Hand-over after the visit to a maker of camera drone kits, who sells by catalogue to home builders and college flying groups.

They want a bare six-rotor drone frame that folds for carrying and stands on its own landing legs. Buyers add motors, electronics, battery and camera. Sales should be about 300 a year. The list price should be near 250 euros, so making one should cost no more than 120.

**It must take**
- Motors up to 70 g, on M3 screws 16, 19 or 25 mm apart, with 11-inch propellers. Opposite motors stand 600 mm apart. Full thrust is 15 N per rotor.
- Battery and camera, 12 N together. The pack is up to 60 mm wide and 55 mm high, held by 20 mm straps. The camera mount has four M3 screws on 50 x 86 mm and needs 150 mm free above the ground.
- Speed controllers and a power board up to 25 mm high, under cover, and a flight controller about 50 mm square on top. Motor leads should be out of the propellers' way.

**In use**
- The folded bare frame goes into a carton 320 mm inside each way.
- Folding and opening are done by hand, without tools, in gloves, within a minute. No arm may rattle or let go in flight.
- Users change the stance of the legs, from upright to at least 60 degrees outward, with an ordinary hex key. The usual stance should be found without measuring.
- Landings are rough. Take 3 g at 3.5 kg take-off mass, with 40 N sideways on one leg.
- It is used outdoors, on damp grass and dusty ground.
- The bare frame weighs no more than 850 g.

The maker has a general light-engineering shop for machining, sheet work, printing and assembly. Local suppliers do castings, plastic and rubber mouldings, extrusions, springs, welding and surface finishing.

# The design

**Where six arms go**

The motors sit on a 300 mm radius, so neighbours are also 300 mm apart, and 11-inch propellers (279 mm) pass with 21 mm between their tips. Open, the frame measures 651 mm over the motor mounts. It has to go into 320 mm.

Folding the arms sideways in their own plane is the first idea. With hinges on a 106.5 mm radius, neighbouring hinges are 106.5 mm apart, but an arm is 219 mm from hinge to tip. Each arm would lie across the next hinge, at the same height. So the arms fold down, like umbrella ribs.

The legs then set the hinge radius. The hinge axis is 243 mm above the ground, and with a hinge closer in than about 82 mm the longer arm would touch the ground. At 106.5 mm the tip hangs 25 mm clear. I stop the fold at 87 degrees, where the side arms hang about 6 mm outside the feet of the legs.

**A hub from cheap sheet**

One rotor's thrust gives 15 N x 193.5 mm = 2.9 N m at the hinge. A single 3 mm plate would take this in bending: in a lobe 28 mm wide, 2,900 / (28 x 3² / 6) = 69 MPa. Two 1.5 mm plates, 30 mm apart, weigh the same and take it as a push and a pull of 2,900 / 31.5 = 92 N. The gap also houses the boards, with 28 mm clear above the screw heads.

That low load lets me use phenolic laminate where carbon fibre is the usual choice. Carbon is much stiffer, but the cost limit speaks against it, and it conducts, with bare boards lying between the plates. The arm tubes and skids are phenolic too. An arm tube of 18 x 16 mm has a section modulus of 215 mm³, so at the socket's mouth it sees 15 x 172 / 215 = 12 MPa. The price is flexibility: at 7 GPa the motor rises about 1.9 mm at full thrust.

**A lock without rattle**

Thrust lifts the arm, so I let it press the arm's root against a solid face on the hinge bracket. The contact lies about 17 mm above the pivot: 2,900 / 17 = 170 N on some 20 mm², or 8.5 MPa. The lock only keeps the arm from dropping. With 100 g at the motor's axis and 3 g, that is 3 N x 193.5 / 17 = 34 N.

A thumbscrew on each arm would do it, but that is six to tighten in gloves and one to forget. A plain spring pin needs clearance in its hole, and clearance rattles. I choose a brass cross bar that a spring pushes over two hooks on the arm's root. The hooks' flank slopes 5 degrees, shallow enough to hold by friction. The bar can run 2 mm past its locked place, which takes up 2 x tan 5° = 0.17 mm of play and wear.

To fold, the user pulls two grips 4 mm toward the hub. Lifting the arm again pushes the bar back, and it snaps home. The spring gives 5 N locked and 9 N released.

The bracket and the arm socket are milled from 6061-T6. At 1,800 of each a year, dies for casting would not pay, and the stop faces would need machining anyway. Pockets and grooves take out weight.

**Legs that land sideways**

The battery lies on a tray 64 mm below the hub. The tray's screw heads are 169 mm above the ground, which sets the leg's length of 207 mm from pivot to skid.

In the hard landing one leg takes 51.5 N upward and 40 N sideways, which I take at the skid's axis. About its pivot that is 40 x 200 + 51.5 x 55 = 10.8 N m, nearly four times the arm's moment. Taken by one plate alone, it would put 10,800 / (100 x 1.5² / 6) = 290 MPa into a strip 100 mm wide. So each leg, a tube of 6061-T6, hangs between two cheeks of the same alloy on aluminium rails that run on under the side arm's hinge bracket and share its screws. The bracket passes the moment into both plates.

Fixed legs would be simpler, but the stance must change. Each cheek has an arc slot 27 mm from the pivot, and a lock screw on each side holds the leg anywhere from upright to level. At the usual 19 degrees the load is 10,800 / 27 / 2 = 200 N per screw. I don't want to leave that to friction, which damp and dust can spoil. A stepped collar drops into a round seat there, and this also finds the stance without measuring. At other angles the collar is turned over and clamps the slot's sides.

The tray has a notch at each side, because an upright leg would otherwise run into it. The gap is 2 mm.

The tees that join legs and skids are printed in PA12: 600 a year don't justify an injection tool. Foam sleeves on the skids meet the ground.

**Wires, assembly and service**

Motor leads enter the tube at the motor mount, run along the 16 mm bore, leave through the arm's root and pass under the spring's seat and through a notch in the hub's printed skirt. The opening in the root moves about 21 mm when the arm folds, so the builder leaves that much slack.

Plates are routed, tubes are sawn, and screws, nuts, dowels and nylon standoffs are bought. Hinges, arms and legs are built as units. The bottom plate gets its standoffs, the side hinges with their rails, the legs, the tray posts and the other hinges; tray, skirt, top plate, cover and star plate follow. An arm comes off by its pivot screw once its wires are free. The skirt bars the way in from the sides, so for boards too large for the top plate's windows the builder takes off star plate, cover and top plate, 30 screws in all, and puts fresh thread lock on the 24 that go into the brackets.

**Against the hand-over note**

- Motors: met, but for the 16 mm screw spacing. Opposite motors are 600 mm apart, 11-inch propellers fit, and the mount's slots take screws 19 and 25 mm apart. At 16 mm the screws already touch the slots' inner ends, so these must reach further in to allow for tolerances.
- Thrust of 15 N: met for strength, with 12 MPa in the tube against roughly 100 for laminate and, even without its gussets, 15 x 32 / (10 x 1.8² / 6) = 89 MPa in the motor mount's neck against 240. Vibration is to be tested: 15 N over 1.9 mm with 100 g at the end gives about 45 Hz, which the rotors pass while spinning up.
- Battery and camera: met at the usual stance, missed at wide ones. There is 70 mm between the cheeks, 62 mm of height and 169 mm below the tray, with slots for the straps and holes for the camera mount. With the legs wider than about 33 degrees, less than 150 mm is left for the camera. At 60 degrees it would take legs of about 340 mm, which no longer fit the carton: would the maker accept wide stances without a camera? The 12 N rests on four posts; even at the tray's middle it gives only 12 x 104 / 4 / 16.5 = 19 MPa.
- Electronics: met for room and cover, with 28 mm for boards (only 23 mm under the skirt's two lugs, so the highest boards go in the 82 mm between these), a seat on top for the flight controller and leads inside the arms. The top plate's large windows and the hub's open sides would leave the boards bare. So a 0.5 mm cover lies under the star plate, and a PA12 skirt 122 mm across stands round the boards, 1 mm clear of the spring guides when the grips are pulled. Two slots for the flight controller's leads, six notches for the motor leads and the bottom plate's windows stay open. Cooling is to be tested.
- Carton: met at 288 x 262 x 273 mm with the legs at 19 degrees. At a wider stance the legs block the side arms.
- Folding by hand: no tools needed with the legs at the usual stance. From a wider one the hex key must first bring them in: would the maker accept that? Gloves, grip force and the minute are to be tested. Nothing catches a folded arm, which hangs by its weight, so a strap or catch for carrying has to be added.
- No rattle, no letting go: to be tested. Thrust holds the arm on its stop and the wedge takes up play, but its grip under vibration is unproven.
- Stance: met for range, 0 to 90 degrees, though beyond about 85 the tray would stand on the ground. The usual stance is found by its seat. At any other angle only the friction of the lock screws holds the leg, so a hard landing there is to be tested. Near 52 degrees each screw must hold 65 x 207 / 27 / 2 = 250 N; if preload and friction fall short, the cheeks need more seats. The tray posts stand in line with the lock screws, so only an L-shaped key gets in.
- Hard landing: to be tested, and the weakest point of the design. The leg tube sees 54.6 N x 190 mm / 166 mm³ = 62 MPa where it enters the head, and the holes for the bolt that fixes it there concentrate the stress, against roughly 100 MPa for laminate. Each cheek hangs on two screws 15 mm apart, which carry about 410 N each, or 110 MPa on the cheek. I estimate 150 MPa in the rails. A hole roughly triples the tube's 62 MPa to 186, and laminate cheeks would have no margin either. So leg tubes and cheeks are 6061-T6, good for about 240 MPa. With the legs near 52 degrees the two loads together push squarely on the leg with 65 N, and the 186 MPa becomes about 220, so the test must include that stance. That is too near 240 for a rough factor, so the bolt has to be turned parallel to the skid, where its holes are hardly stressed. A landing on one foam sleeve puts 65 x 76 / 58 = 85 MPa into the laminate skid, which needs a stronger tube.
- Outdoor use: to be tested. Hinges and latches are anodised, stainless or brass. Blackened steel can rust, so all screws, washers and dowels are stainless. Laminate takes up water at cut edges, so these must be varnished, which the model doesn't specify yet.
- Mass: to be weighed. I specify 800 g, the sum over the pieces. Metal legs and cheeks take about 35 g more of it than laminate ones would, and the cover with its skirt takes 21 g. The 50 g left below 850 g are too little to rest on an estimate, so the first frame has to be weighed with its cover on.
- Cost: not costed. Phenolic sheet and tube, flat plates and printed tees serve it; the metal legs and cheeks and the printed skirt add to it, as do the milled brackets, sockets and motor mounts, six of each per frame. It has to be costed against the 120 euros before release.

The model below has no remedy yet for the camera's room at wide stances, nor for the hex key that folding from them takes. Motor slots, leg bolts, skids, varnish and carrying catch are still to be changed or added. These, the maker's two answers, the costing and the tests named above hold up its release.

design.py (build123d, millimetres) builds the pieces and their assembly, and ends with product, the parts list, where each made piece names the folder of its shop programs. Part 1 of 2:

FILE: design.py
"""Umbrella-folding hexacopter frame with landing gear: the empty kit, without motors or electronics."""
from math import cos, radians, sin, sqrt, tan

from build123d import *


# ---- Layout
WHEELBASE = 600
ARMS = 6
ARM_ANGLES = [360 / ARMS * k for k in range(ARMS)]
CARBON = "phenolic laminate"
SHEET = 1.5  # centre plates, star, tray and leg cheeks
DECK_GAP = 30  # between the two centre plates
M2, M25, M3 = 2, 2.5, 3
M25_CLOSE, M25_CLEAR, M3_CLEAR = 2.7, 2.9, 3.4
PITCH = {M2: 0.4, M25: 0.45, M3: 0.5}
WASHER_T = 0.5  # ISO 7089, M2.5 and M3
SHOULDER_PLAY = 0.03  # shoulders are f9
THREAD_DEPTH = {M25: 5.5, M3: 7.5}  # blind threads
DRILL_DEPTH = {M25: 6.5, M3: 8.5}  # their tap drills, to the shoulder
LEAD_IN, ROD_CHAMFER = 0.4, 0.3

# ---- Hinge: x runs out along the arm, from the pivot
PIVOT_R = 106.5  # from the frame's centre
PIVOT_UP = 4.5  # above the bottom plate
PIVOT_D, PIVOT_SHOULDER, PIVOT_THREAD = 3, 26, 4  # shoulder screw that bears in the whole of both eyes
PIVOT_FLOAT = 0.2  # the nut is tightened on the shoulder and leaves the fork free
FOLD = 87  # degrees down: the side arms' paddles then hang beside the skid tees
ARM_UP = 15  # tube axis above the pivot
FACE_X = -4  # where socket and bracket meet
KNUCKLE_GAP, KNUCKLE_Z = 0.3, 14  # the bracket's face stands back up to this height, so that the knuckle turns free and only the top of the face stops the arm
BRACKET_BACK = -36
BRACKET_TOP = DECK_GAP - PIVOT_UP
BRACKET_HALF = (PIVOT_SHOULDER - PIVOT_FLOAT) / 2
CHEEK_IN = 8.2
WAIST_IN, WAIST_R = 11.6, 4.1  # the cheeks are thinned from inside
WAIST_LOW_X, WAIST_HIGH_X = -15.5, -19.5  # front ends of the thinning: the locked bar bears on the full cheek
BRIDGE_X, BRIDGE_Z, BRIDGE_TOP = -30.5, 15.2, 21.8  # the bridge that seats the spring; wires pass below it
TUNNEL_Z, TUNNEL_X, TUNNEL_R = 2, -7, 4.1  # lightening between the screw bosses
EYE_R, EYE_CORNER, EYE_IN, EYE_BLEND = 4, 3.8, 10.4, 4.1
WAIST_SPLIT = BRIDGE_Z - TUNNEL_R
EYE_CHIN, EYE_LEAD_IN = (-5.3, -2.5), 0.6  # the eye's lower edge, from the foot to its front
FOOT_X, FOOT_TOE = -10, -4.5  # a foot under each cheek, before the bottom plate's edge: its back at the root and at the toe
STOP_X, STOP_Z, STOP_CORNER = -1, (-7, -11), 1.7  # the face of the foot on which the folded arm's heel lies
SCREW_Y = 10.6
TOP_SCREWS_X = (-33.2, -7)
BOTTOM_SCREWS_X = (-33.2, -13.5)

# ---- Latch
BAR_X, BAR_Z = -17, 18.5  # locked
BAR_D, BAR_L = 4.2, 2 * BRACKET_HALF + 0.4
SLOT_W, SLOT_Z = 4.3, BAR_Z - 0.04  # the hooks hold the locked bar against the slots' upper side
RELEASE = 4  # travel that frees the hooks
TAKE_UP = 2  # the slots run on past the locked bar, so that the spring wedges it on the hooks and takes up play and wear
SLOT_X, SLOT_L = BAR_X + (TAKE_UP - RELEASE) / 2, TAKE_UP + RELEASE + BAR_D
WEDGE = 5  # self-locking slope of the hooks' flank; flanks, ramps and slots get PTFE grease at assembly
GUIDE_D, GUIDE_L, GUIDE_THREAD = 2.5, 20, 3.5  # shoulder screw, M2
GUIDE_SEAT, GUIDE_HOLE = 1.5, 2.7  # it seats on a flat this far behind the bar's axis, and slides in the bridge
SPRING_D, SPRING_WIRE, SPRING_COILS, SPRING_FREE = 4.6, 0.5, 8, 18  # 5 N locked, 9 N released
SPRING_SEAT, SPRING_X = 4.8, BRIDGE_X - 1  # the spring stands in a pocket of the bridge and in the bar's notch, which it turns toward the guide
SPRING_L = BAR_X - GUIDE_SEAT - SPRING_X
GRIP_D, GRIP_L = 9.5, 10.3
GRIP_GROOVE_D, GRIP_GROOVE_Z, GRIP_GROOVE_W = 7, 2.5, 2
GRIP_BORE, GRIP_FLOOR = 6.2, 5

# ---- Arm socket
SOCKET_HALF, SOCKET_MOUTH, SOCKET_FLOOR = 10.3, 21.5, -2
SOCKET_BORE = 18.1  # 0.05 of epoxy all round the tube
BELLY_Z = 4.5  # at the mouth
LUG_Z, LUG_R, LUG_CHIN = -3.8, 4.2, (1.7, 4.3)  # the lugs round the pivot, and their slope up to the heel
CHANNEL_HALF, CHANNEL_Z = 8, 2  # between the lugs; the tube screw's tip ends flush with the tube's bore
RELIEF_X, RELIEF_Z = (8, 20), 4.6  # a pocket in the belly saves weight
GROOVE_X, GROOVE_W, GROOVE_Z = (-2, 20), 3.2, 6  # and so does a groove along each lug
HOOK_IN, HOOK_OUT, HOOK_TIP, HOOK_BOTTOM, HOOK_ROOT_R = 3.7, 6.7, -20, 6, 3.3
HOOK_RAMP = ((-20.5, 12.5, 3), (-14.5, HOOK_BOTTOM, 5))  # pushes the bar back as the arm rises
HOOK_HOLE_AT, HOOK_HOLE_D = (-12.5, 11.5), 5.5
WIRE_WAY_L = 15
FLUTE, FLUTE_W, FLUTE_DEPTH = ((6.5, 2.5), (9.8, 9)), 1.6, 0.4

# ---- Arm tube and motor mount: x from the motor's axis, z from the tube's
TUBE_D, TUBE_WALL, TUBE_L = 18, 1, 164
CLAMP_X = (-44.5, -32)
CLAMP_HALF, CLAMP_GAP = 15.8, 0.8
ARCH_R, ARCH_LUG, ARCH_BLEND = 14, 3, 2.5  # the mount's half
CAP_R, CAP_LUG, CAP_BLEND = 11.6, 5, 4.1  # the cap's half
CLAMP_SCREW_X, CLAMP_SCREW_Y, CLAMP_CBORE = sum(CLAMP_X) / 2, 12.5, 5.3
CROWN_HOLE = 2.5
DOWEL_L, DOWEL_SEAT = 6, 2.48  # a dowel pressed into the mount's crown hole levels the paddle and sets the wheelbase
MOTOR_X = WHEELBASE / 2 - PIVOT_R
TUBE_HOLE, TUBE_HOLE_END = 2.6, SOCKET_FLOOR + TUBE_L - MOTOR_X - CLAMP_SCREW_X  # alike at both ends, so the tube fits either way round
TUBE_SCREW_X = SOCKET_FLOOR + TUBE_HOLE_END  # from below, against twisting
PADDLE_T, PADDLE_HALF, PADDLE_TIP = 1.8, 21, 25.5
PADDLE_SIDE = (-15, 14.5)
NECK_HALF, NECK_X = 14.5, -21
GUSSET_IN, GUSSET_TOP, INSIDE_R = 12, 8, 1.7
WINDOW_X, WINDOW_HALF, WINDOW_R = -23.5, 9.5, 4
TUBE_RUNOUT = 2  # the bore runs on past the clamp
MOTOR_HOLE = 10.5
MOTOR_SLOTS, MOTOR_SLOT_W, MOTOR_SPAN = 8, 3.2, (13, 28.3)  # across the slots' ends: for M3 motor screws 16, 19 and 25 mm apart
CORNER_HOLES, CORNER_HOLE_D = (28, 36), 2.8

# ---- Centre plates
LOBE_R, LOBE_HALF = 103, 14  # outlines and windows below are corners (x, y, radius) of one half or quarter
HOLLOW_R, HOLLOW_HALF, HOLLOW_BLEND, LOW_HOLLOW_BLEND = 87.5, 26.5, 40, 30
HUB_WINDOW_R, SPOKE_W, HUB_WINDOW_CORNER = 58.5, 18, 5
SPOKE_SLOT, STAR_SLOT, SPOKE_SLOT_W = (12, 38), (12, 40.5), 5.5
LATCH_WINDOW = ((71.5, 3.6, 3), (94.5, 10, 1.3), (89, 0, 10))
STAR_R, STAR_TIP, STAR_VALLEY = 45, (52, 6.3, 6), (21, 4)
STAR_SCREW_ANGLES, STANDOFF_THREAD = (60, 120, 240, 300), 10
LOW_LOBE_R, LOW_LOBE_HALF, FOOT_NOTCH_HALF = PIVOT_R + FOOT_X - 0.3, 16, 13.6  # the bottom plate ends behind the brackets' feet
WING_X, WING_HALF, WING_ROOT = 99.5, 38, (69, 55.5)
LOW_LATCH_WINDOW = ((76, 5, 2), (91, 7, 2))
END_WINDOW = ((15, 57, 3), (25, 77.5, 3))
WING_WINDOWS = (((58, 25.5, 2), (89.5, 17.5, 3), (89.5, 35, 3), (75.5, 43, 3)),
                ((49.5, 28.5, 2), (68, 46.5, 2), (60, 51, 3), (49.5, 46, 3)))
LEAF_WINDOWS = (((6.5, 12, 1.5), (16, 21, 1.5), (6.5, 27, 1.5)), ((6.5, 29, 1.5), (17, 38, 1.5), (6.5, 49, 1.5)))
STRAP_SLOTS_X, STRAP_SLOT_Y, STRAP_SLOT_W = (35.5, 41.5), (14.5, 38.5), 3.6
TIE_HOLE_AT, TIE_HOLE_D = (38, 44), 5
BIG_HEART, SMALL_HEART = (12, 0, 19, 11.5), (26, 20, -13, 8)  # tip x, tip y, length, half width

# ---- Tray
TRAY_W, TRAY_L, TRAY_CORNER = 96, 115, 2
NOTCH_X, NOTCH_HALF = 43.5, (7.5, 11.5)
NOTCH_SLOT_X, NOTCH_SLOT_L = 39.5, 21
CROSS_SLOTS_Y, CROSS_SLOT_L, CROSS_SLOT_W = (32, 52), 26, 3
TRAY_HOLES_Y, TRAY_HOLE_D = (-42, -12, 12), 6.5
GIMBAL_HOLE_AT = (25, 43)
POST_AT, POST_D, POST_L = (42.5, 52), 5, 64
POST_BORE = 2.6  # drawn tube 5 x 1.2, tapped at both ends

# ---- Cover of the boards
COVER_R, COVER_T = 62, 0.5  # closes the top plate's hub windows, and comes off with the star plate
SKIRT_R, SKIRT_WALL = 61, 1  # the spring guides' heads come in to 62 when the latches are released
SKIRT_GAP = 0.3  # below the skirt, so that the brackets alone set the plates' distance
SKIRT_LUG_W, SKIRT_LUG_T = 8, 5  # two tapped lugs hang the skirt from the top plate
LEAD_NOTCH_W, LEAD_NOTCH_H = 14, 10  # for the motor leads

# ---- Landing gear: x outward and z along the leg, from its pivot
LEG_PIVOT_X, LEG_PIVOT_DOWN = 67, 24  # below the bottom plate
LEG_ANGLE, LEG_SWING = 19, 90  # from plumb
LEG_OFFSET, LEG_REACH = 13.5, 207  # the tube's axis inboard of the pivot; down to the skid
LEG_D, LEG_WALL = 16, 1  # stock tube 16 x 14
RAIL_W = 5  # a rail holds each cheek, and runs on under the hinge bracket, which carries the leg's moment into both plates
RAIL_BELLY = ((-28, -5, 0), (-12, -7, 4.1), (-3, -10, 0), (9, -10, 0), (15, -6, 4.1), (22.5, -4, 4.1), (29, -4, 0))  # deepest at the two upright screws by the bracket's rear
RAIL_TOP_X, RAIL_SIDE_X, RAIL_SIDE_DOWN = (-25, 0), (-20, -5), 3.5  # screws from the bottom plate and from the cheek
RAIL_BRACKET_X = [PIVOT_R + x - LEG_PIVOT_X for x in BOTTOM_SCREWS_X]
CHEEK_T, CHEEK_GAP, CHEEK_R, CHEEK_EDGE = SHEET, 2 * SCREW_Y + RAIL_W, 32, 5
LOCK_R, LOCK_HOLE = 27, 3.2
LOCK_SEAT = 5.6  # a round seat in the arc slot takes the lock collar at the standing angle; at other angles the collar is turned over, and its flange clamps the slot's sides
COLLAR_D, COLLAR_T, COLLAR_BORE = 8, 2, 3.1  # the flange bears the lock screw's whole preload
SPIGOT_D, SPIGOT_L, SPIGOT_CHAMFER = LOCK_SEAT - 0.1, CHEEK_T - 0.2, 0.2
LOCK_SCREW_L = 10
LOCK_LIFT, LOCK_OFF = (mm / PITCH[M3] * 360 for mm in (CHEEK_T, LOCK_SCREW_L - CHEEK_T))  # degrees by which a lock screw frees its collar, and leaves its thread
CHEEK_WINDOW_R, CHEEK_WINDOW_D, CHEEK_WINDOW_ANGLES = 14, 7.5, (135, 180, 225, 270)
AXLE_SEAT, AXLE_D = 5, 4.9
HEAD_D, HEAD_L, HEAD_TOP, HEAD_W = 18.6, 21, 4, CHEEK_GAP - 0.1
HEAD_LUG, HEAD_FLATS, HEAD_BAR, HEAD_BLEND = 2.5, 18, 5.5, 2.5
HEAD_BORE, HEAD_FLOOR, HEAD_FLOOR_HOLE = 16.1, 1.2, 13  # the leg stands on a shoulder
FORK_X, WEB_X = -3, -5.6
CROSS_BOLT_Z = -10.5  # through head and leg, against twisting
SKID_D, SKID_WALL, SKID_L = 10, 1, 250  # stock tube 10 x 8
TEE_D, TEE_TOP, TEE_FLOOR = 19.6, 30.5, 13
TEE_SLIT = 0.8  # the ears meet, and then bear the screws in compression, before they can be overbent
TEE_RELIEF, TEE_RELIEF_Z = 0.2, 22  # the socket stands off the leg's end, which therefore can't prop the slit open
KEY_W, KEY_H, LEG_NOTCH_W, LEG_NOTCH_L = 4.6, 4.5, 4.8, 5  # a rib on the socket's floor keys the skid parallel to the leg's axle
BARREL_D, BARREL_L, BARREL_BORE, BARREL_BLEND = 13.6, 44, SKID_D + 0.1, 5
SLIT_L, SLIT_END_D = 20, 2  # the slit ends in two round holes: beyond them the barrel is closed, and takes the skid's moment
TEE_SCREW_Y, TEE_SCREW_Z, EAR_D, EAR_W, EAR_BLEND = 12.8, 26.5, 7, 8, 3  # two screws pinch the leg
SKID_SCREW_Z, SKID_SCREW_SEAT, SKID_SCREW_BORE, NUT_POCKET = 9, 6, 6.3, 5.2  # a third, sunk below the leg's end, pinches the skid
LEG_L = LEG_REACH + HEAD_TOP - HEAD_FLOOR - TEE_FLOOR
FOAM_D, FOAM_BORE, FOAM_END = 25, 8.4, 131  # the bore is stretched over the skid
FOAM_BANDS, FOAM_BAND, FOAM_GROOVE, FOAM_GROOVE_D = 4, 13, 4.5, 20
FOAM_L = FOAM_BANDS * FOAM_BAND + (FOAM_BANDS - 1) * FOAM_GROOVE

# ---- Heights above the floor
LEG_PIVOT_Z = FOAM_D / 2 + LEG_REACH * cos(radians(LEG_ANGLE)) + LEG_OFFSET * sin(radians(LEG_ANGLE))
BOTTOM_Z = LEG_PIVOT_Z + LEG_PIVOT_DOWN
PIVOT_Z = BOTTOM_Z + SHEET + PIVOT_UP
TOP_Z = BOTTOM_Z + SHEET + DECK_GAP
TRAY_Z = BOTTOM_Z - POST_L - SHEET

FROM_BASE = (Align.CENTER, Align.CENTER, Align.MIN)
FROM_TOP = (Align.CENTER, Align.CENTER, Align.MAX)
QUADRANTS = ((1, 1), (-1, 1), (-1, -1), (1, -1))


def turned(x, y, angle):
    c, s = cos(radians(angle)), sin(radians(angle))
    return x * c - y * s, x * s + y * c


def four(x, y):
    return [(sx * x, sy * y) for sx, sy in QUADRANTS]


def both_sides(half):
    """The corners of an outline that is symmetric about x, from those on one side."""
    return [*half, *((x, -y, r) for x, y, r in reversed(half) if y)]


def outline(corners):
    """A face through corners (x, y, radius)."""
    points = [(x, y) for x, y, _ in corners]
    if sum(a[0] * b[1] - a[1] * b[0] for a, b in zip(points, points[1:] + points[:1])) < 0:
        points.reverse()
    with BuildSketch(mode=Mode.PRIVATE) as face:
        Polygon(*points, align=None)
        for x, y, radius in corners:
            if radius:
                fillet(face.vertices().sort_by_distance((x, y, 0))[0], radius)
    return face.sketch


def in_quadrants(corners):
    return [outline([(sx * x, sy * y, r) for x, y, r in corners]) for sx, sy in QUADRANTS]


def hearts(tip_x, tip_y, length, half):
    """Heart-shaped windows, mirrored left and right, front and rear."""
    r = half / 3
    corners = both_sides([(0, 0, 1.5), (0.65 * length, half, r), (length, 0.85 * half, r), (0.88 * length, 0, r)])
    return in_quadrants([(tip_x + x, tip_y + y, radius) for x, y, radius in corners])[:4 if tip_y else 2]


def lobe(tip, tip_half, blend, angle):
    """One lobe of a centre plate with the hollows' ends on both sides of it."""
    half = [(tip, tip_half, 1), (*turned(HOLLOW_R, -HOLLOW_HALF, 180 / ARMS), blend)]
    corners = [(x, -y, r) for x, y, r in reversed(half)] + half
    return [(*turned(x, y, angle), r) for x, y, r in corners]


def bracket_screws(along, angles=ARM_ANGLES):
    return [turned(PIVOT_R + x, side * SCREW_Y, angle) for angle in angles for x in along for side in (-1, 1)]


STAR_SCREWS = [turned(STAR_R, 0, angle) for angle in STAR_SCREW_ANGLES]
RAIL_SCREWS = [at for x in RAIL_TOP_X for at in four(LEG_PIVOT_X + x, SCREW_Y)]


def tapped_hole(d):
    """A blind tapped hole from z = 0 down: the thread at its major diameter, then the tap drill and its point."""
    core, thread, drill = (d - PITCH[d]) / 2, THREAD_DEPTH[d], DRILL_DEPTH[d]
    with BuildPart(mode=Mode.PRIVATE) as hole:
        with BuildSketch(Plane.XZ):
            Polygon((0, 0), (0, -drill - core * tan(radians(31))), (core, -drill), (core, -thread), (d / 2, -thread), (d / 2, 0), align=None)
        revolve(axis=Axis.Z)
    return hole.part


# ---------------------------------------------------------------- Plates, cover, skirt and cheeks
def make_top_plate():
    rim = outline([corner for angle in ARM_ANGLES for corner in lobe(LOBE_R, LOBE_HALF, HOLLOW_BLEND, angle)])
    latch_window = outline(both_sides(LATCH_WINDOW))
    with BuildSketch() as hub_windows:
        Circle(HUB_WINDOW_R)
        with PolarLocations(0, ARMS // 2, angular_range=180):
            Rectangle(3 * HUB_WINDOW_R, SPOKE_W, mode=Mode.SUBTRACT)
        fillet(hub_windows.vertices(), HUB_WINDOW_CORNER)
    with BuildPart() as plate:
        with BuildSketch():
            add(rim)
            add(hub_windows.sketch, mode=Mode.SUBTRACT)
            with PolarLocations(0, ARMS):
                add(latch_window, mode=Mode.SUBTRACT)
            with PolarLocations(sum(SPOKE_SLOT) / 2, ARMS):
                SlotOverall(SPOKE_SLOT[1] - SPOKE_SLOT[0], SPOKE_SLOT_W, mode=Mode.SUBTRACT)
        extrude(amount=SHEET)
        with PolarLocations(STAR_R, ARMS):
            Hole(M3_CLEAR / 2)
        with Locations(*bracket_screws(TOP_SCREWS_X)):
            Hole(M25_CLEAR / 2)
    return plate.part


def make_star_plate():
    tip_x, tip_y, tip_r = STAR_TIP
    spoke = [(tip_x, -tip_y, tip_r), STAR_TIP, (*turned(STAR_VALLEY[0], 0, 180 / ARMS), STAR_VALLEY[1])]
    rim = outline([(*turned(x, y, angle), r) for angle in ARM_ANGLES for x, y, r in spoke])
    with BuildPart() as star:
        with BuildSketch():
            add(rim)
            with PolarLocations(sum(STAR_SLOT) / 2, ARMS):
                SlotOverall(STAR_SLOT[1] - STAR_SLOT[0], SPOKE_SLOT_W, mode=Mode.SUBTRACT)
        extrude(amount=SHEET)
        with PolarLocations(STAR_R, ARMS):
            Hole(M3_CLEAR / 2)
    return star.part


def make_hub_cover():
    with BuildPart() as cover:
        with BuildSketch():
            Circle(COVER_R)
            with PolarLocations(sum(SPOKE_SLOT) / 2, 2):  # for the flight controller's leads
                SlotOverall(SPOKE_SLOT[1] - SPOKE_SLOT[0], SPOKE_SLOT_W, mode=Mode.SUBTRACT)
        extrude(amount=COVER_T)
        with PolarLocations(STAR_R, ARMS):
            Hole(M3_CLEAR / 2)
    return cover.part


def make_hub_skirt():
    high = DECK_GAP - SKIRT_GAP
    with BuildPart() as skirt:
        with BuildSketch():
            Circle(SKIRT_R)
            Circle(SKIRT_R - SKIRT_WALL, mode=Mode.SUBTRACT)
        extrude(amount=high)
        with PolarLocations(SKIRT_R, ARMS):
            Box(4 * SKIRT_WALL, LEAD_NOTCH_W, 2 * LEAD_NOTCH_H, mode=Mode.SUBTRACT)
        with BuildSketch(Plane.XY.offset(high)):
            with PolarLocations(STAR_R, 2):
                Circle(SKIRT_LUG_W / 2)
                Rectangle(SKIRT_R - SKIRT_WALL / 2 - STAR_R, SKIRT_LUG_W, align=(Align.MIN, Align.CENTER))
        extrude(amount=-SKIRT_LUG_T)
        with PolarLocations(STAR_R, 2):
            Hole(M3 / 2)
    return skirt.part


def make_bottom_plate():
    wing = both_sides([(LOW_LOBE_R, FOOT_NOTCH_HALF, 1.3), (WING_X, FOOT_NOTCH_HALF, 1), (WING_X, WING_HALF, 2), (*WING_ROOT, 8)])
    lobes = [corner for angle in ARM_ANGLES[1:3] for corner in lobe(LOW_LOBE_R, LOW_LOBE_HALF, LOW_HOLLOW_BLEND, angle)]
    half = wing[4:] + wing[:4] + lobes[1:-1]
    rim = outline(half + [(-x, -y, r) for x, y, r in half])
    latch_window = outline(both_sides(LOW_LATCH_WINDOW))
    end_window = outline(both_sides([(y, x, r) for x, y, r in END_WINDOW]))
    windows = hearts(*BIG_HEART) + [face for corners in WING_WINDOWS + LEAF_WINDOWS for face in in_quadrants(corners)]
    with BuildPart() as plate:
        with BuildSketch():
            add(rim)
            add(windows, mode=Mode.SUBTRACT)
            with PolarLocations(0, ARMS):
                add(latch_window, mode=Mode.SUBTRACT)
            with PolarLocations(0, 2, start_angle=90):
                add(end_window, mode=Mode.SUBTRACT)
            with Locations(*(at for x in STRAP_SLOTS_X for at in four(x, sum(STRAP_SLOT_Y) / 2))):
                SlotOverall(STRAP_SLOT_Y[1] - STRAP_SLOT_Y[0], STRAP_SLOT_W, rotation=90, mode=Mode.SUBTRACT)
        extrude(amount=SHEET)
        with Locations(*bracket_screws(BOTTOM_SCREWS_X), *RAIL_SCREWS):
            Hole(M25_CLEAR / 2)
        with Locations(*STAR_SCREWS, *four(*POST_AT)):
            Hole(M3_CLEAR / 2)
        with Locations(*four(*TIE_HOLE_AT)):
            Hole(TIE_HOLE_D / 2)
    return plate.part


def make_tray():
    side = both_sides([(NOTCH_X, NOTCH_HALF[0], 2), (TRAY_W / 2, NOTCH_HALF[1], 1.5), (TRAY_W / 2, TRAY_L / 2, TRAY_CORNER)])
    side = side[3:] + side[:3]
    rim = outline(side + [(-x, -y, r) for x, y, r in side])
    windows = hearts(*BIG_HEART) + hearts(*SMALL_HEART)
    with BuildPart() as tray:
        with BuildSketch():
            add(rim)
            add(windows, mode=Mode.SUBTRACT)
            with Locations(*(at for x in STRAP_SLOTS_X for at in four(x, sum(STRAP_SLOT_Y) / 2))):
                SlotOverall(STRAP_SLOT_Y[1] - STRAP_SLOT_Y[0], STRAP_SLOT_W, rotation=90, mode=Mode.SUBTRACT)
            with GridLocations(2 * NOTCH_SLOT_X, 0, 2, 1):
                SlotOverall(NOTCH_SLOT_L, CROSS_SLOT_W, rotation=90, mode=Mode.SUBTRACT)
            with Locations(*((0, end * y) for y in CROSS_SLOTS_Y for end in (-1, 1))):
                SlotOverall(CROSS_SLOT_L, CROSS_SLOT_W, mode=Mode.SUBTRACT)
        extrude(amount=SHEET)
        with Locations((0, 0), *four(*POST_AT), *four(*GIMBAL_HOLE_AT)):
            Hole(M3_CLEAR / 2)
        with Locations(*four(*TIE_HOLE_AT)):
            Hole(TIE_HOLE_D / 2)
        with Locations(*((0, y) for y in TRAY_HOLES_Y)):
            Hole(TRAY_HOLE_D / 2)
    return tray.part


CHEEK_SCREWS = [(x, LEG_PIVOT_DOWN - RAIL_SIDE_DOWN) for x in RAIL_SIDE_X]


def make_leg_cheek():
    rim = outline([(CHEEK_EDGE, LEG_PIVOT_DOWN, 1), (-CHEEK_R, LEG_PIVOT_DOWN, 1), (-CHEEK_R, -CHEEK_R, CHEEK_R), (CHEEK_EDGE, -CHEEK_R, 1)])
    with BuildLine() as lock_path:
        CenterArc((0, 0), LOCK_R, 180, LEG_SWING)
    with BuildPart() as cheek:
        with BuildSketch():
            add(rim)
            SlotArc(lock_path.edge(), LOCK_HOLE, mode=Mode.SUBTRACT)
        extrude(amount=CHEEK_T)
        Hole(LOCK_HOLE / 2)
        with Locations(turned(-LOCK_R, 0, LEG_ANGLE)):
            Hole(LOCK_SEAT / 2)
        with Locations(*(turned(CHEEK_WINDOW_R, 0, angle) for angle in CHEEK_WINDOW_ANGLES)):
            Hole(CHEEK_WINDOW_D / 2)
        with Locations(*CHEEK_SCREWS):
            Hole(M25_CLOSE / 2)
    return cheek.part


# ---------------------------------------------------------------- Hinge and latch
def bracket_side():
    foot = [(FOOT_X, -PIVOT_UP, 0), (FOOT_X, -PIVOT_UP - SHEET, 2), (FOOT_TOE, STOP_Z[1], 2), (STOP_X, STOP_Z[1], 0)]
    eye = [(STOP_X, EYE_CHIN[0], EYE_BLEND), (EYE_R, EYE_CHIN[1], EYE_CORNER), (EYE_R, EYE_R, EYE_CORNER), (FACE_X, EYE_R, EYE_BLEND)]
    return outline([(BRACKET_BACK, -PIVOT_UP, 0), *foot, *eye, (FACE_X, BRACKET_TOP, 0), (BRACKET_BACK, BRACKET_TOP, 0)])


def make_hinge_bracket():
    side = bracket_side()
    fork = outline(both_sides([(STOP_X, EYE_IN, 0), (EYE_R - EYE_LEAD_IN, EYE_IN, 0), (EYE_R + EYE_LEAD_IN, EYE_IN + 2 * EYE_LEAD_IN, 0)]))
    tunnel_h = BRIDGE_Z - TUNNEL_Z
    screw_hole = tapped_hole(M25)
    with BuildPart() as bracket:
        with BuildSketch(Plane.XZ):
            add(side)
        extrude(amount=BRACKET_HALF, both=True)
        with BuildSketch(Plane.YZ.offset(FACE_X)):  # room for the socket between the eyes
            with Locations((0, STOP_Z[0] + DECK_GAP)):
                RectangleRounded(2 * EYE_IN, 2 * DECK_GAP, STOP_CORNER)
        extrude(amount=DECK_GAP, mode=Mode.SUBTRACT)
        with BuildSketch(Plane.YZ.offset(FACE_X)):  # relief behind the socket's knuckle
            with Locations((0, (STOP_Z[0] + KNUCKLE_Z) / 2)):
                RectangleRounded(2 * EYE_IN, KNUCKLE_Z - STOP_Z[0], STOP_CORNER)
        extrude(amount=-KNUCKLE_GAP, mode=Mode.SUBTRACT)
        with BuildSketch():  # stop faces of the feet, and the lead-in of the fork
            add(fork)
        extrude(amount=DECK_GAP, both=True, mode=Mode.SUBTRACT)
        for front, height in ((WAIST_LOW_X, -DECK_GAP), (WAIST_HIGH_X, DECK_GAP)):  # room for the hooks and the spring between the cheeks
            with BuildSketch(Plane.XY.offset(WAIST_SPLIT)):
                with Locations(((BRIDGE_X + front) / 2, 0)):
                    RectangleRounded(front - BRIDGE_X, 2 * WAIST_IN, WAIST_R)
                with Locations((front / 2 - WAIST_R, 0)):
                    Rectangle(2 * WAIST_R - front, 2 * CHEEK_IN)
            extrude(amount=height, mode=Mode.SUBTRACT)
        with BuildSketch(Plane.YZ.offset(BRACKET_BACK)):  # tunnel along both cheeks
            with Locations((0, TUNNEL_Z + tunnel_h / 2)):
                RectangleRounded(2 * WAIST_IN, tunnel_h, TUNNEL_R)
        extrude(amount=TUNNEL_X - BRACKET_BACK, mode=Mode.SUBTRACT)
        with BuildSketch(Plane.YZ.offset(BRACKET_BACK)):  # wire way, open below
            Rectangle(2 * CHEEK_IN, 2 * (TUNNEL_Z + TUNNEL_R))
        extrude(amount=TUNNEL_X - BRACKET_BACK, mode=Mode.SUBTRACT)
        with Locations((BRIDGE_X, 0, BRIDGE_TOP)):
            Box(DECK_GAP, 2 * CHEEK_IN, DECK_GAP, align=FROM_BASE, mode=Mode.SUBTRACT)
        with BuildSketch(Plane.XZ):  # slots of the latch bar
            with Locations((SLOT_X, SLOT_Z)):
                SlotOverall(SLOT_L, SLOT_W)
        extrude(amount=BRACKET_HALF, both=True, mode=Mode.SUBTRACT)
        sides = bracket.faces().sort_by(Axis.Y)
        chamfer([edge for face in (sides[0], sides[-1]) for edge in face.inner_wires()[0].edges()], ROD_CHAMFER)
        with BuildSketch(Plane.YZ.offset(SPRING_X)):  # pocket for the spring
            with Locations((0, BAR_Z)):
                Circle(SPRING_SEAT / 2)
        extrude(amount=BRIDGE_X - SPRING_X, mode=Mode.SUBTRACT)
        with Locations(Plane.YZ.offset(BRACKET_BACK)):
            with Locations((0, BAR_Z)):
                Cylinder(GUIDE_HOLE / 2, BRIDGE_X - BRACKET_BACK, align=FROM_BASE, mode=Mode.SUBTRACT)
        with Locations(Plane.XZ):
            Hole(PIVOT_D / 2)
        with Locations(*((x, side * SCREW_Y, BRACKET_TOP) for x in TOP_SCREWS_X for side in (-1, 1))):
            add(screw_hole, mode=Mode.SUBTRACT)
        with Locations(*(Location((x, side * SCREW_Y, -PIVOT_UP), (180, 0, 0)) for x in BOTTOM_SCREWS_X for side in (-1, 1))):
            add(screw_hole, mode=Mode.SUBTRACT)
    return bracket.part


def flank(x):
    """Height of the hooks' flank, which lies against the underside of the locked bar."""
    return BAR_Z - BAR_D / 2 / cos(radians(WEDGE)) + (x - BAR_X) * tan(radians(WEDGE))


def socket_side():
    """The socket without its hooks. The flat heel lies on the bracket's feet when the arm is folded."""
    lug = [(FACE_X, LUG_Z, LUG_R), (LUG_CHIN[0], LUG_Z, 3)]
    heel = [(*turned(STOP_X, -LUG_CHIN[1], FOLD), HOOK_ROOT_R), (*turned(STOP_X, STOP_Z[1] - 0.5, FOLD), 2)]
    top = ARM_UP + SOCKET_HALF
    return outline([(FACE_X, top, 0), *lug, *heel, (SOCKET_MOUTH, BELLY_Z, 0), (SOCKET_MOUTH, top, 0)])


def hook_side():
    root, top = FACE_X + 1, flank(FACE_X)
    return outline([(root, top + HOOK_ROOT_R, 0), (FACE_X, top + HOOK_ROOT_R, 0), (FACE_X, top, HOOK_ROOT_R), (HOOK_TIP, flank(HOOK_TIP), 1.5), *HOOK_RAMP,
                    (FACE_X, HOOK_BOTTOM, HOOK_ROOT_R), (FACE_X, CHANNEL_Z, 0), (root, CHANNEL_Z, 0)])


def make_arm_socket():
    side, hook = socket_side(), hook_side()
    with BuildPart() as socket:
        with BuildSketch(Plane.YZ.offset(FACE_X)):
            with Locations((0, ARM_UP)):
                Circle(SOCKET_HALF)
            Rectangle(2 * SOCKET_HALF, 2 * ARM_UP)
        extrude(amount=SOCKET_MOUTH - FACE_X)
        with BuildSketch(Plane.XZ):
            add(side)
        extrude(amount=2 * SOCKET_HALF, both=True, mode=Mode.INTERSECT)
        with BuildSketch(Plane.XZ.offset(HOOK_IN), Plane.XZ.offset(-HOOK_OUT)):
            add(hook)
            with Locations(HOOK_HOLE_AT):
                Circle(HOOK_HOLE_D / 2, mode=Mode.SUBTRACT)
        extrude(amount=HOOK_OUT - HOOK_IN)
        with Locations((0, 0, CHANNEL_Z)):  # leaves two lugs
            Box(3 * SOCKET_MOUTH, 2 * CHANNEL_HALF, ARM_UP, align=FROM_TOP, mode=Mode.SUBTRACT)
        with BuildSketch(Plane.XY.offset(RELIEF_Z)):
            with Locations((sum(RELIEF_X) / 2, 0)):
                RectangleRounded(RELIEF_X[1] - RELIEF_X[0], 2 * CHANNEL_HALF, GROOVE_W / 2)
        extrude(amount=CHANNEL_Z - RELIEF_Z, mode=Mode.SUBTRACT)
        with BuildSketch(Plane.XY.offset(GROOVE_Z)):
            with Locations(*((sum(GROOVE_X) / 2, side * (CHANNEL_HALF - GROOVE_W / 2)) for side in (-1, 1))):
                SlotOverall(GROOVE_X[1] - GROOVE_X[0], GROOVE_W)
        extrude(amount=CHANNEL_Z - GROOVE_Z, mode=Mode.SUBTRACT)
        with BuildSketch(Plane.YZ.offset(SOCKET_FLOOR)):
            with Locations((0, ARM_UP)):
                Circle(SOCKET_BORE / 2)
        extrude(amount=SOCKET_MOUTH - SOCKET_FLOOR, mode=Mode.SUBTRACT)
        chamfer(socket.faces().sort_by(Axis.X)[-1].inner_wires()[0].edges(), LEAD_IN)
        with BuildSketch(Plane.YZ.offset(FACE_X)):  # way for the motor wires
            with Locations((0, ARM_UP)):
                SlotOverall(WIRE_WAY_L, 2 * HOOK_IN, rotation=90)
        extrude(amount=SOCKET_FLOOR - FACE_X, mode=Mode.SUBTRACT)
        with BuildSketch(Plane.XZ.offset(SOCKET_HALF - FLUTE_DEPTH), Plane.XZ.offset(-SOCKET_HALF)):
            SlotArc(Edge.make_line(*FLUTE), FLUTE_W)
        extrude(amount=FLUTE_DEPTH, mode=Mode.SUBTRACT)
        with Locations(Plane.XZ):
            Hole(PIVOT_D / 2)
        with Locations((TUBE_SCREW_X, 0, CHANNEL_Z)):
            Cylinder(M25 / 2, ARM_UP - CHANNEL_Z, align=FROM_BASE, mode=Mode.SUBTRACT)
    return socket.part


def tapped_rod(d, length, thread):
    """A round rod along z, chamfered and tapped at both ends."""
    hole = tapped_hole(thread)
    with BuildPart() as rod:
        Cylinder(d / 2, length)
        chamfer(rod.edges().filter_by(GeomType.CIRCLE), ROD_CHAMFER)
        with Locations((0, 0, length / 2), Location((0, 0, -length / 2), (180, 0, 0))):
            add(hole, mode=Mode.SUBTRACT)
    return rod.part


def make_latch_bar():
    rod = tapped_rod(BAR_D, BAR_L, M25)
    with BuildPart() as bar:
        add(rod)
        with Locations((-GUIDE_SEAT, 0, 0)):  # notch for the spring and the guide's shoulder
            Box(BAR_D, BAR_D, SPRING_SEAT, align=(Align.MAX, Align.CENTER, Align.CENTER), mode=Mode.SUBTRACT)
        with Locations(Plane.YZ):
            Hole(M2 / 2)
    return bar.part


def make_latch_grip():
    with BuildPart() as grip:
        Cylinder(GRIP_D / 2, GRIP_L, align=FROM_BASE)
        chamfer(grip.edges().filter_by(GeomType.CIRCLE), LEAD_IN)
        with BuildSketch(Plane.XY.offset(GRIP_GROOVE_Z)):
            Circle(GRIP_D)
            Circle(GRIP_GROOVE_D / 2, mode=Mode.SUBTRACT)
        extrude(amount=GRIP_GROOVE_W, mode=Mode.SUBTRACT)
        with Locations((0, 0, GRIP_L)):
            CounterBoreHole(M25_CLEAR / 2, GRIP_BORE / 2, GRIP_L - GRIP_FLOOR)
    return grip.part


def tube(d, wall, length):
    with BuildPart() as cut:
        with BuildSketch():
            Circle(d / 2)
            Circle(d / 2 - wall, mode=Mode.SUBTRACT)
        extrude(amount=length)
    return cut.part


def make_latch_spring():
    return tube(SPRING_D, SPRING_WIRE, SPRING_L)


# ---------------------------------------------------------------- Arm
def make_arm_tube():
    stock = tube(TUBE_D, TUBE_WALL, TUBE_L)
    with BuildPart() as arm:
        add(stock)
        for side, along in ((1, TUBE_HOLE_END), (-1, TUBE_L - TUBE_HOLE_END)):  # for the tube screw below and the dowel above
            with BuildSketch(Plane.YZ):
                with Locations((0, along)):
                    Circle(TUBE_HOLE / 2)
            extrude(amount=side * TUBE_D, mode=Mode.SUBTRACT)
    return arm.part


def clamp_half(radius, lug, blend):
    """Section of either half of the motor clamp: an arch with a lug at each side."""
    with BuildSketch(mode=Mode.PRIVATE) as arch:
        Circle(radius)
        Rectangle(2 * CLAMP_HALF, 2 * lug)
        split(bisect_by=Plane.XZ.offset(-CLAMP_GAP / 2), keep=Keep.BOTTOM)
        fillet([v for v in arch.vertices() if abs(v.Y - lug) < 0.01 and abs(v.X) < radius], blend)
        Circle(TUBE_D / 2, mode=Mode.SUBTRACT)
    return arch.sketch


def paddle_window():
    """Lets the motor wires into the tube's mouth from either side."""
    return outline(both_sides([(CLAMP_X[1], WINDOW_HALF, INSIDE_R), (WINDOW_X, WINDOW_HALF, WINDOW_R)]))


def between_gussets():
    return outline(both_sides([(CLAMP_X[1], GUSSET_IN, INSIDE_R), (NECK_X, GUSSET_IN, 0)]))


def make_motor_mount():
    arch, window, neck_floor = clamp_half(ARCH_R, ARCH_LUG, ARCH_BLEND), paddle_window(), between_gussets()
    paddle_top = CLAMP_GAP / 2 + PADDLE_T
    slot_at, slot_l = sum(MOTOR_SPAN) / 4, (MOTOR_SPAN[1] - MOTOR_SPAN[0]) / 2
    with BuildPart() as mount:
        with BuildSketch(Plane.YZ.offset(CLAMP_X[1])):  # the arch runs on as a gusset along each side of the neck
            add(arch)
            Rectangle(2 * NECK_HALF, 2 * ARCH_R, mode=Mode.INTERSECT)
        extrude(amount=NECK_X - CLAMP_X[1])
        with BuildSketch(Plane.XZ):
            Polygon((CLAMP_X[1], 0), (NECK_X, 0), (NECK_X, paddle_top), (CLAMP_X[1], GUSSET_TOP), align=None)
        extrude(amount=CLAMP_HALF, both=True, mode=Mode.INTERSECT)
        with BuildSketch():
            add(neck_floor)
        extrude(amount=ARCH_R, mode=Mode.SUBTRACT)
        with BuildSketch(Plane.XY.offset(CLAMP_GAP / 2)):
            with BuildLine():
                Polyline((PADDLE_SIDE[1], PADDLE_HALF), (PADDLE_SIDE[0], PADDLE_HALF), (NECK_X, NECK_HALF), (CLAMP_X[1], NECK_HALF), (CLAMP_X[1], 0))
                mirror(about=Plane.XZ)
                ThreePointArc((PADDLE_SIDE[1], PADDLE_HALF), (PADDLE_TIP, 0), (PADDLE_SIDE[1], -PADDLE_HALF))
            make_face()
            add(window, mode=Mode.SUBTRACT)
            with PolarLocations(slot_at, MOTOR_SLOTS):
                SlotOverall(slot_l, MOTOR_SLOT_W, mode=Mode.SUBTRACT)
        extrude(amount=PADDLE_T)
        Hole(MOTOR_HOLE / 2)
        with GridLocations(*CORNER_HOLES, 2, 2):
            Hole(CORNER_HOLE_D / 2)
        with BuildSketch(Plane.YZ.offset(CLAMP_X[0])):
            add(arch)
        extrude(amount=CLAMP_X[1] - CLAMP_X[0])
        with BuildSketch(Plane.YZ.offset(CLAMP_X[1])):
            Circle(TUBE_D / 2)
        extrude(amount=TUBE_RUNOUT, mode=Mode.SUBTRACT)
        with Locations(*((CLAMP_SCREW_X, side * CLAMP_SCREW_Y, ARCH_R) for side in (-1, 1))):
            CounterBoreHole(M25_CLEAR / 2, CLAMP_CBORE / 2, ARCH_R - ARCH_LUG)
        with Locations((CLAMP_SCREW_X, 0)):
            Hole(DOWEL_SEAT / 2)
    return mount.part


def make_clamp_cap():
    arch = clamp_half(CAP_R, CAP_LUG, CAP_BLEND)
    with BuildPart() as cap:
        with BuildSketch(Plane.YZ):
            add(arch)
        extrude(amount=(CLAMP_X[1] - CLAMP_X[0]) / 2, both=True)
        with GridLocations(0, 2 * CLAMP_SCREW_Y, 1, 2):
            Hole(M25 / 2)
        Hole(CROWN_HOLE / 2)
    return cap.part


# ---------------------------------------------------------------- Tray posts and landing gear
def make_tray_post():
    rod = tapped_rod(POST_D, POST_L, M3)
    with BuildPart() as post:
        add(rod)
        Hole(POST_BORE / 2)
    return post.part


def make_leg_axle():
    return tapped_rod(AXLE_D, CHEEK_GAP, M3)


def rail_side():
    return outline([(RAIL_BELLY[0][0], 0, 0), *RAIL_BELLY, (RAIL_BELLY[-1][0], 0, 0)])


def make_cheek_rail():
    side = rail_side()
    with BuildPart() as rail:
        with BuildSketch(Plane.XZ):
            add(side)
        extrude(amount=RAIL_W / 2, both=True)
        with Locations(*((x, 0) for x in RAIL_TOP_X)):
            Hole(M25 / 2)
        with Locations(*((x, 0) for x in RAIL_BRACKET_X)):
            Hole(M25_CLOSE / 2)
        with Locations(Plane.XZ):
            with Locations(*((x, -RAIL_SIDE_DOWN) for x in RAIL_SIDE_X)):
                Hole(M25 / 2)
    return rail.part


def make_lock_collar():
    """The flange clamps the cheek at z = 0; the spigot stands in the seat."""
    with BuildPart() as collar:
        Cylinder(COLLAR_D / 2, COLLAR_T, align=FROM_BASE)
        Cylinder(SPIGOT_D / 2, SPIGOT_L, align=FROM_TOP)
        rims = collar.edges().filter_by(GeomType.CIRCLE).sort_by(Axis.Z)
        chamfer([rims[0], rims[-1]], SPIGOT_CHAMFER)
        Hole(COLLAR_BORE / 2)
    return collar.part


def head_yoke():
    """The head's top: a cross bar for the lock screws, a ring round the leg, and a fork on the axle."""
    half, fork_in = HEAD_W / 2, HEAD_W / 2 - HEAD_LUG
    fork = outline(both_sides([(WEB_X, half, 0), (HEAD_TOP, half, 0), (HEAD_TOP, fork_in, 0), (FORK_X, fork_in, HEAD_BLEND)]))
    neck_x = HEAD_BAR / 2 - LOCK_R + HEAD_BLEND
    neck_y = sqrt((HEAD_D / 2 + HEAD_BLEND) ** 2 - (neck_x + LEG_OFFSET) ** 2)
    neck = outline(both_sides([(-LOCK_R, neck_y, 0), (neck_x, neck_y, 0), (-LEG_OFFSET, 0, 0)]))
    with BuildSketch(mode=Mode.PRIVATE) as yoke:
        with Locations((-LEG_OFFSET, 0)):
            Circle(HEAD_D / 2)
        add(fork)
        fillet([v for v in yoke.vertices() if abs(v.X - WEB_X) < 0.01 and abs(v.Y) < fork_in], HEAD_BLEND)
        with Locations((-LOCK_R, 0)):
            Rectangle(HEAD_BAR, HEAD_W)
        add(neck)
        with Locations((neck_x, neck_y), (neck_x, -neck_y)):  # blends the neck into bar and ring
            Circle(HEAD_BLEND, mode=Mode.SUBTRACT)
    return yoke.sketch


def head_sleeve():
    with BuildSketch(mode=Mode.PRIVATE) as sleeve:
        with Locations((-LEG_OFFSET, 0)):
            Circle(HEAD_D / 2)
            Rectangle(HEAD_FLATS, 2 * HEAD_D, mode=Mode.INTERSECT)
    return sleeve.sketch


def make_leg_head():
    sleeve, yoke, screw_hole = head_sleeve(), head_yoke(), tapped_hole(M3)
    with BuildPart() as head:
        with BuildSketch(Plane.XY.offset(HEAD_TOP)):
            add(sleeve)
        extrude(amount=-HEAD_L)
        with BuildSketch(Plane.XY.offset(HEAD_TOP)):
            add(yoke)
        extrude(amount=-2 * HEAD_TOP)
        with Locations(Location((-LEG_OFFSET, 0, HEAD_TOP - HEAD_L), (180, 0, 0))):
            CounterBoreHole(HEAD_FLOOR_HOLE / 2, HEAD_BORE / 2, HEAD_L - HEAD_FLOOR)
        chamfer(head.faces().sort_by(Axis.Z)[0].inner_wires()[0].edges(), LEAD_IN)
        with Locations(Plane.XZ):
            Hole(AXLE_SEAT / 2)
        with Locations(*(Location((-LOCK_R, side * HEAD_W / 2, 0), (-side * 90, 0, 0)) for side in (-1, 1))):
            add(screw_hole, mode=Mode.SUBTRACT)
        with Locations(Plane.YZ):
            with Locations((0, CROSS_BOLT_Z)):
                Hole(M25_CLOSE / 2)
    return head.part


def make_leg_tube():
    stock = tube(LEG_D, LEG_WALL, LEG_L)
    with BuildPart() as leg:
        add(stock)
        with BuildSketch(Plane.YZ):  # notch for the tee's key, and the cross bolt's hole in line with it
            SlotOverall(2 * LEG_NOTCH_L, LEG_NOTCH_W, rotation=90)
            with Locations((0, LEG_REACH - TEE_FLOOR + CROSS_BOLT_Z)):
                Circle(M25_CLOSE / 2)
        extrude(amount=LEG_D, both=True, mode=Mode.SUBTRACT)
    return leg.part


def make_skid():
    return tube(SKID_D, SKID_WALL, SKID_L)

def make_skid_tee():
    ear_top, ear_end = TEE_SCREW_Z + EAR_D / 2, TEE_SCREW_Y + EAR_D / 2
    half = [(ear_end, ear_top, EAR_D / 2 - 0.1), (ear_end, ear_top - EAR_D, EAR_D / 2 - 0.1), (TEE_D / 2 - 1, ear_top - EAR_D - 1, EAR_BLEND), (TEE_D / 2 - 1, TEE_FLOOR + 3, 0)]
    ears = outline(half + [(-y, z, r) for y, z, r in reversed(half)])
    key = outline([(-KEY_W / 2, TEE_FLOOR, 0), (KEY_W / 2, TEE_FLOOR, 0), (KEY_W / 2, TEE_FLOOR + KEY_H, 2), (-KEY_W / 2, TEE_FLOOR + KEY_H, 2)])
    with BuildPart() as tee:
        with BuildSketch(Plane.XZ):
            Polygon((0, 0), (BARREL_D / 2 - 0.5, 0), (TEE_D / 2, TEE_FLOOR - 1), (TEE_D / 2, TEE_TOP), (0, TEE_TOP), align=None)
        revolve(axis=Axis.Z)
        with Locations(Plane.XZ):
            Cylinder(BARREL_D / 2, BARREL_L)
        fillet(tee.edges(Select.NEW), BARREL_BLEND)
        with BuildSketch(Plane.YZ):
            add(ears)
        extrude(amount=EAR_W / 2, both=True)
        with Locations((0, 0, TEE_TOP)):  # socket for the leg
            CounterSinkHole(LEG_D / 2, LEG_D / 2 + LEAD_IN, TEE_TOP - TEE_FLOOR, 90)
        with BuildSketch(Plane.XY.offset(TEE_FLOOR)):
            SlotCenterToCenter(2 * TEE_RELIEF, LEG_D)
        extrude(amount=TEE_RELIEF_Z - TEE_FLOOR, mode=Mode.SUBTRACT)
        with BuildSketch(Plane.YZ):
            add(key)
        extrude(amount=LEG_D / 2 + LEAD_IN, both=True)
        with Locations(Plane.XZ.offset(BARREL_L / 2), Plane.ZX.offset(BARREL_L / 2)):  # seat of the skid
            CounterSinkHole(BARREL_BORE / 2, SKID_D / 2 + LEAD_IN, BARREL_L / 2, 90)
        with BuildSketch():  # the slit, in the barrel and between the ears
            Rectangle(TEE_SLIT, SLIT_L)
            with GridLocations(0, SLIT_L, 1, 2):
                Circle(SLIT_END_D / 2)
        extrude(amount=TEE_FLOOR, mode=Mode.SUBTRACT)
        with Locations((0, 0, TEE_FLOOR)):
            Box(TEE_SLIT, BARREL_L, TEE_TOP, align=FROM_BASE, mode=Mode.SUBTRACT)
        with Locations(Plane.YZ):
            with Locations(*((side * TEE_SCREW_Y, TEE_SCREW_Z) for side in (-1, 1)), (0, SKID_SCREW_Z)):
                Hole(M25_CLEAR / 2)
        with BuildSketch(Plane.YZ.offset(SKID_SCREW_SEAT)):
            with Locations((0, SKID_SCREW_Z)):
                Circle(SKID_SCREW_BORE / 2)
        extrude(amount=TEE_D, mode=Mode.SUBTRACT)
        with BuildSketch(Plane.YZ.offset(-SKID_SCREW_SEAT)):
            with Locations((0, SKID_SCREW_Z)):
                RegularPolygon(NUT_POCKET / 2, 6, major_radius=False)
        extrude(amount=-TEE_D, mode=Mode.SUBTRACT)
    return tee.part


def make_foam_sleeve():
    with BuildPart() as sleeve:
        with BuildSketch(Plane.XZ):
            with Locations((FOAM_BORE / 2, 0)):
                Rectangle((FOAM_D - FOAM_BORE) / 2, FOAM_L, align=(Align.MIN, Align.CENTER))
            with Locations((FOAM_D / 2, 0)):
                with GridLocations(0, FOAM_BAND + FOAM_GROOVE, 1, FOAM_BANDS - 1):
                    RectangleRounded(FOAM_D - FOAM_GROOVE_D, FOAM_GROOVE, 1.5, mode=Mode.SUBTRACT)
        revolve(axis=Axis.Z)
    return sleeve.part


# ---------------------------------------------------------------- Bought parts
def make_cap_screw(length, d=M25, head=4.5, key=2):
    """ISO 4762."""
    with BuildPart() as screw:
        Cylinder(head / 2, d, align=FROM_BASE)
        chamfer(screw.edges().group_by(Axis.Z)[-1], 0.2)
        Cylinder(d / 2, length, align=FROM_TOP)
        chamfer(screw.edges().group_by(Axis.Z)[0], 0.3)
        with BuildSketch(Plane.XY.offset(d)):
            RegularPolygon(key / 2, 6, major_radius=False)
        extrude(amount=-0.55 * d, mode=Mode.SUBTRACT)
    return screw.part


def make_button_screw(length, d=M3, head=5.7, key=2):
    """ISO 7380."""
    high = 0.55 * d
    with BuildPart() as screw:
        with BuildSketch(Plane.XZ):
            with BuildLine():
                Polyline((0.4 * d + 0.05, high), (0, high), (0, -length), (d / 2 - 0.3, -length), (d / 2, 0.3 - length), (d / 2, 0), (head / 2, 0), (head / 2, 0.25))
                RadiusArc((head / 2, 0.25), (0.4 * d + 0.05, high), -d)
            make_face()
        revolve(axis=Axis.Z)
        with BuildSketch(Plane.XY.offset(high)):
            RegularPolygon(key / 2, 6, major_radius=False)
        extrude(amount=-0.35 * d, mode=Mode.SUBTRACT)
    return screw.part


def make_nut(d, flats, high, insert=0):
    """ISO 4032, or ISO 10511 with its nylon insert."""
    with BuildPart() as nut:
        with BuildSketch():
            RegularPolygon(flats / 2, 6, major_radius=False)
        extrude(amount=high)
        if insert:
            Cylinder(flats / 2 - 0.15, high + insert, align=FROM_BASE)
        Hole(d / 2)
    return nut.part


def make_washer(bore, outside):
    """ISO 7089."""
    return tube(outside, (outside - bore) / 2, WASHER_T)


def make_shoulder_screw(d, length, thread, thread_l, head, key):
    """The shoulder's end is at z = 0, the head above it."""
    with BuildPart() as screw:
        with Locations((0, 0, length)):
            Cylinder(head / 2, 2, align=FROM_BASE)
        chamfer(screw.edges().group_by(Axis.Z)[-1], 0.4)
        Cylinder((d - SHOULDER_PLAY) / 2, length, align=FROM_BASE)
        Cylinder(thread / 2, thread_l, align=FROM_TOP)
        chamfer(screw.edges().group_by(Axis.Z)[0], 0.3)
        with BuildSketch(Plane.XY.offset(length + 2)):
            RegularPolygon(key / 2, 6, major_radius=False)
        extrude(amount=-1.4, mode=Mode.SUBTRACT)
    return screw.part


def make_dowel():
    """ISO 2338."""
    with BuildPart() as dowel:
        Cylinder(CROWN_HOLE / 2, DOWEL_L, align=FROM_BASE)
        chamfer(dowel.edges().filter_by(GeomType.CIRCLE), CROWN_HOLE / 10)
    return dowel.part


def make_standoff():
    """Hexagon standoff M3 x 30, 5.5 across flats."""
    with BuildPart() as standoff:
        with BuildSketch():
            RegularPolygon(5.5 / 2, 6, major_radius=False)
        extrude(amount=DECK_GAP)
        with Locations((0, 0, 0), (0, 0, DECK_GAP - STANDOFF_THREAD)):
            Cylinder(M3 / 2, STANDOFF_THREAD, align=FROM_BASE, mode=Mode.SUBTRACT)
    return standoff.part


if __name__ == "__main__":
    bracket, socket, bar, grip, spring = make_hinge_bracket(), make_arm_socket(), make_latch_bar(), make_latch_grip(), make_latch_spring()
    arm_tube, mount, cap, post = make_arm_tube(), make_motor_mount(), make_clamp_cap(), make_tray_post()
    cheek, rail, axle, head = make_leg_cheek(), make_cheek_rail(), make_leg_axle(), make_leg_head()
    leg_tube, tee, skid, foam = make_leg_tube(), make_skid_tee(), make_skid(), make_foam_sleeve()
    pivot = make_shoulder_screw(PIVOT_D, PIVOT_SHOULDER, M25, PIVOT_THREAD, 5.5, 2)
    guide, standoff = make_shoulder_screw(GUIDE_D, GUIDE_L, M2, GUIDE_THREAD, 4.5, 1.5), make_standoff()
    plate_screw, clamp_screw, pinch_screw, skid_screw, cross_bolt = (make_cap_screw(length) for length in (6, 8, 12, 16, 22))
    tube_screw, low_screw, grip_screw, long_screw, deep_screw = (make_button_screw(length, M25, 4.7, 1.5) for length in (5, 6, 8, 10, 16))
    post_screw, lock_screw, collar, dowel = make_button_screw(8), make_cap_screw(LOCK_SCREW_L, M3, 5.5, 2.5), make_lock_collar(), make_dowel()
    pinch_nut, lock_nut, washer = make_nut(M25, 5, 2), make_nut(M25, 5, 2, 0.75), make_washer(2.7, 6)

    DOWN, TO_X, TO_BACK = Rot(180, 0, 0), Rot(0, 90, 0), Rot(0, -90, 0)
    TO_Y = {1: Rot(-90, 0, 0), -1: Rot(90, 0, 0)}
    SIDES = (-1, 1)
    hinges = [Rot(0, 0, angle) * Pos(PIVOT_R, 0, PIVOT_Z) for angle in ARM_ANGLES]
    latches = [at * Pos(BAR_X, 0, BAR_Z) for at in hinges]
    motors = [at * Pos(MOTOR_X, 0, ARM_UP) for at in hinges]
    gear_angles = (0, 180)
    gears = [Rot(0, 0, angle) * Pos(LEG_PIVOT_X, 0, LEG_PIVOT_Z) for angle in gear_angles]
    rails = [at * Pos(0, side * SCREW_Y, LEG_PIVOT_DOWN) for at in gears for side in SIDES]
    legs = [at * Rot(0, -LEG_ANGLE, 0) for at in gears]
    feet = [at * Pos(-LEG_OFFSET, 0, -LEG_REACH) for at in legs]
    cheek_out = CHEEK_GAP / 2 + CHEEK_T
    locks = [at * Pos(-LOCK_R, side * cheek_out, 0) * TO_Y[side] for at in legs for side in SIDES]
    tee_ears = [at * Pos(0, side * TEE_SCREW_Y, TEE_SCREW_Z) for at in feet for side in SIDES]
    slanted_angles = [angle for angle in ARM_ANGLES if angle not in gear_angles]

    assembly = Compound(children=[
        Pos(0, 0, BOTTOM_Z) * make_bottom_plate(),  # Bottom plate-1
        Pos(0, 0, TOP_Z) * make_top_plate(),  # Top plate-1
        Pos(0, 0, TOP_Z + SHEET + COVER_T) * make_star_plate(),  # Star plate-1
        Pos(0, 0, TOP_Z + SHEET) * make_hub_cover(),  # Hub cover-1
        Pos(0, 0, BOTTOM_Z + SHEET + SKIRT_GAP) * make_hub_skirt(),  # Hub skirt-1
        Pos(0, 0, TRAY_Z) * make_tray(),  # Tray-1
        *[Pos(x, y, BOTTOM_Z - POST_L / 2) * post for x, y in four(*POST_AT)],  # Tray post
        *[Pos(x, y, BOTTOM_Z + SHEET) * standoff for x, y in STAR_SCREWS],  # Standoff
        *[at * bracket for at in hinges],  # Hinge bracket
        *[at * socket for at in hinges],  # Arm socket
        *[at * Pos(0, PIVOT_SHOULDER - BRACKET_HALF, 0) * TO_Y[-1] * pivot for at in hinges],  # Pivot screw
        *[at * Pos(0, PIVOT_SHOULDER - BRACKET_HALF, 0) * TO_Y[1] * lock_nut for at in hinges],  # Pivot nut
        *[at * TO_Y[1] * bar for at in latches],  # Latch bar
        *[at * Pos(-GUIDE_SEAT, 0, 0) * TO_BACK * guide for at in latches],  # Spring guide
        *[at * Pos(SPRING_X, 0, BAR_Z) * TO_X * spring for at in hinges],  # Latch spring
        *[at * Pos(0, side * BAR_L / 2, 0) * TO_Y[side] * grip for at in latches for side in SIDES],  # Latch grip
        *[at * Pos(SOCKET_FLOOR, 0, ARM_UP) * TO_X * arm_tube for at in hinges],  # Arm tube
        *[at * mount for at in motors],  # Motor mount
        *[at * Pos(CLAMP_SCREW_X, 0, 0) * DOWN * cap for at in motors],  # Clamp cap
        *[at * Pos(CLAMP_SCREW_X, 0, ARCH_R - DOWEL_L) * dowel for at in motors],  # Mount dowel
        *[at * rail for at in rails],  # Cheek rail
        *[at * Pos(0, y, 0) * TO_Y[-1] * cheek for at in gears for y in (-CHEEK_GAP / 2, cheek_out)],  # Leg cheek
        *[at * TO_Y[1] * axle for at in gears],  # Leg axle
        *[at * head for at in legs],  # Leg head
        *[at * Pos(0, 0, TEE_FLOOR) * leg_tube for at in feet],  # Leg tube
        *[at * tee for at in feet],  # Skid tee
        *[at * Pos(0, -SKID_L / 2, 0) * TO_Y[1] * skid for at in feet],  # Skid
        *[at * Pos(0, side * (FOAM_END - FOAM_L / 2), 0) * TO_Y[1] * foam for at in feet for side in SIDES],  # Foam sleeve
        *[Pos(x, y, TOP_Z + SHEET) * plate_screw for x, y in bracket_screws(TOP_SCREWS_X)],  # Plate screw, thread lock
        *[Pos(x, y, BOTTOM_Z) * DOWN * low_screw for x, y in bracket_screws(BOTTOM_SCREWS_X, slanted_angles)],  # Bottom screw, thread lock
        *[at * Pos(RAIL_BRACKET_X[0], 0, RAIL_BELLY[2][1]) * DOWN * deep_screw for at in rails],  # Inner gear screw, thread lock
        *[at * Pos(RAIL_BRACKET_X[1], 0, RAIL_BELLY[-1][1]) * DOWN * long_screw for at in rails],  # Outer gear screw, thread lock
        *[Pos(x, y, BOTTOM_Z + SHEET) * low_screw for x, y in RAIL_SCREWS],  # Rail screw, thread lock
        *[at * Pos(x, side * cheek_out, z) * TO_Y[side] * low_screw for at in gears for side in SIDES for x, z in CHEEK_SCREWS],  # Rail screw, thread lock
        *[at * Pos(0, side * (BAR_L / 2 + GRIP_FLOOR), 0) * TO_Y[side] * grip_screw for at in latches for side in SIDES],  # Grip screw, thread lock
        *[at * Pos(CLAMP_SCREW_X, side * CLAMP_SCREW_Y, ARCH_LUG) * clamp_screw for at in motors for side in SIDES],  # Clamp screw, thread lock
        *[at * Pos(TUBE_SCREW_X, 0, CHANNEL_Z) * DOWN * tube_screw for at in hinges],  # Tube screw, thread lock
        *[Pos(x, y, BOTTOM_Z + SHEET) * post_screw for x, y in four(*POST_AT)],  # Post screw, thread lock
        *[Pos(x, y, TRAY_Z) * DOWN * post_screw for x, y in four(*POST_AT)],  # Post screw, thread lock
        *[at * Pos(0, side * cheek_out, 0) * TO_Y[side] * post_screw for at in gears for side in SIDES],  # Post screw, thread lock
        *[Pos(x, y, TOP_Z + 2 * SHEET + COVER_T) * post_screw for x, y in STAR_SCREWS],  # Standoff screw
        *[Pos(x, y, BOTTOM_Z) * DOWN * post_screw for x, y in STAR_SCREWS],  # Standoff screw
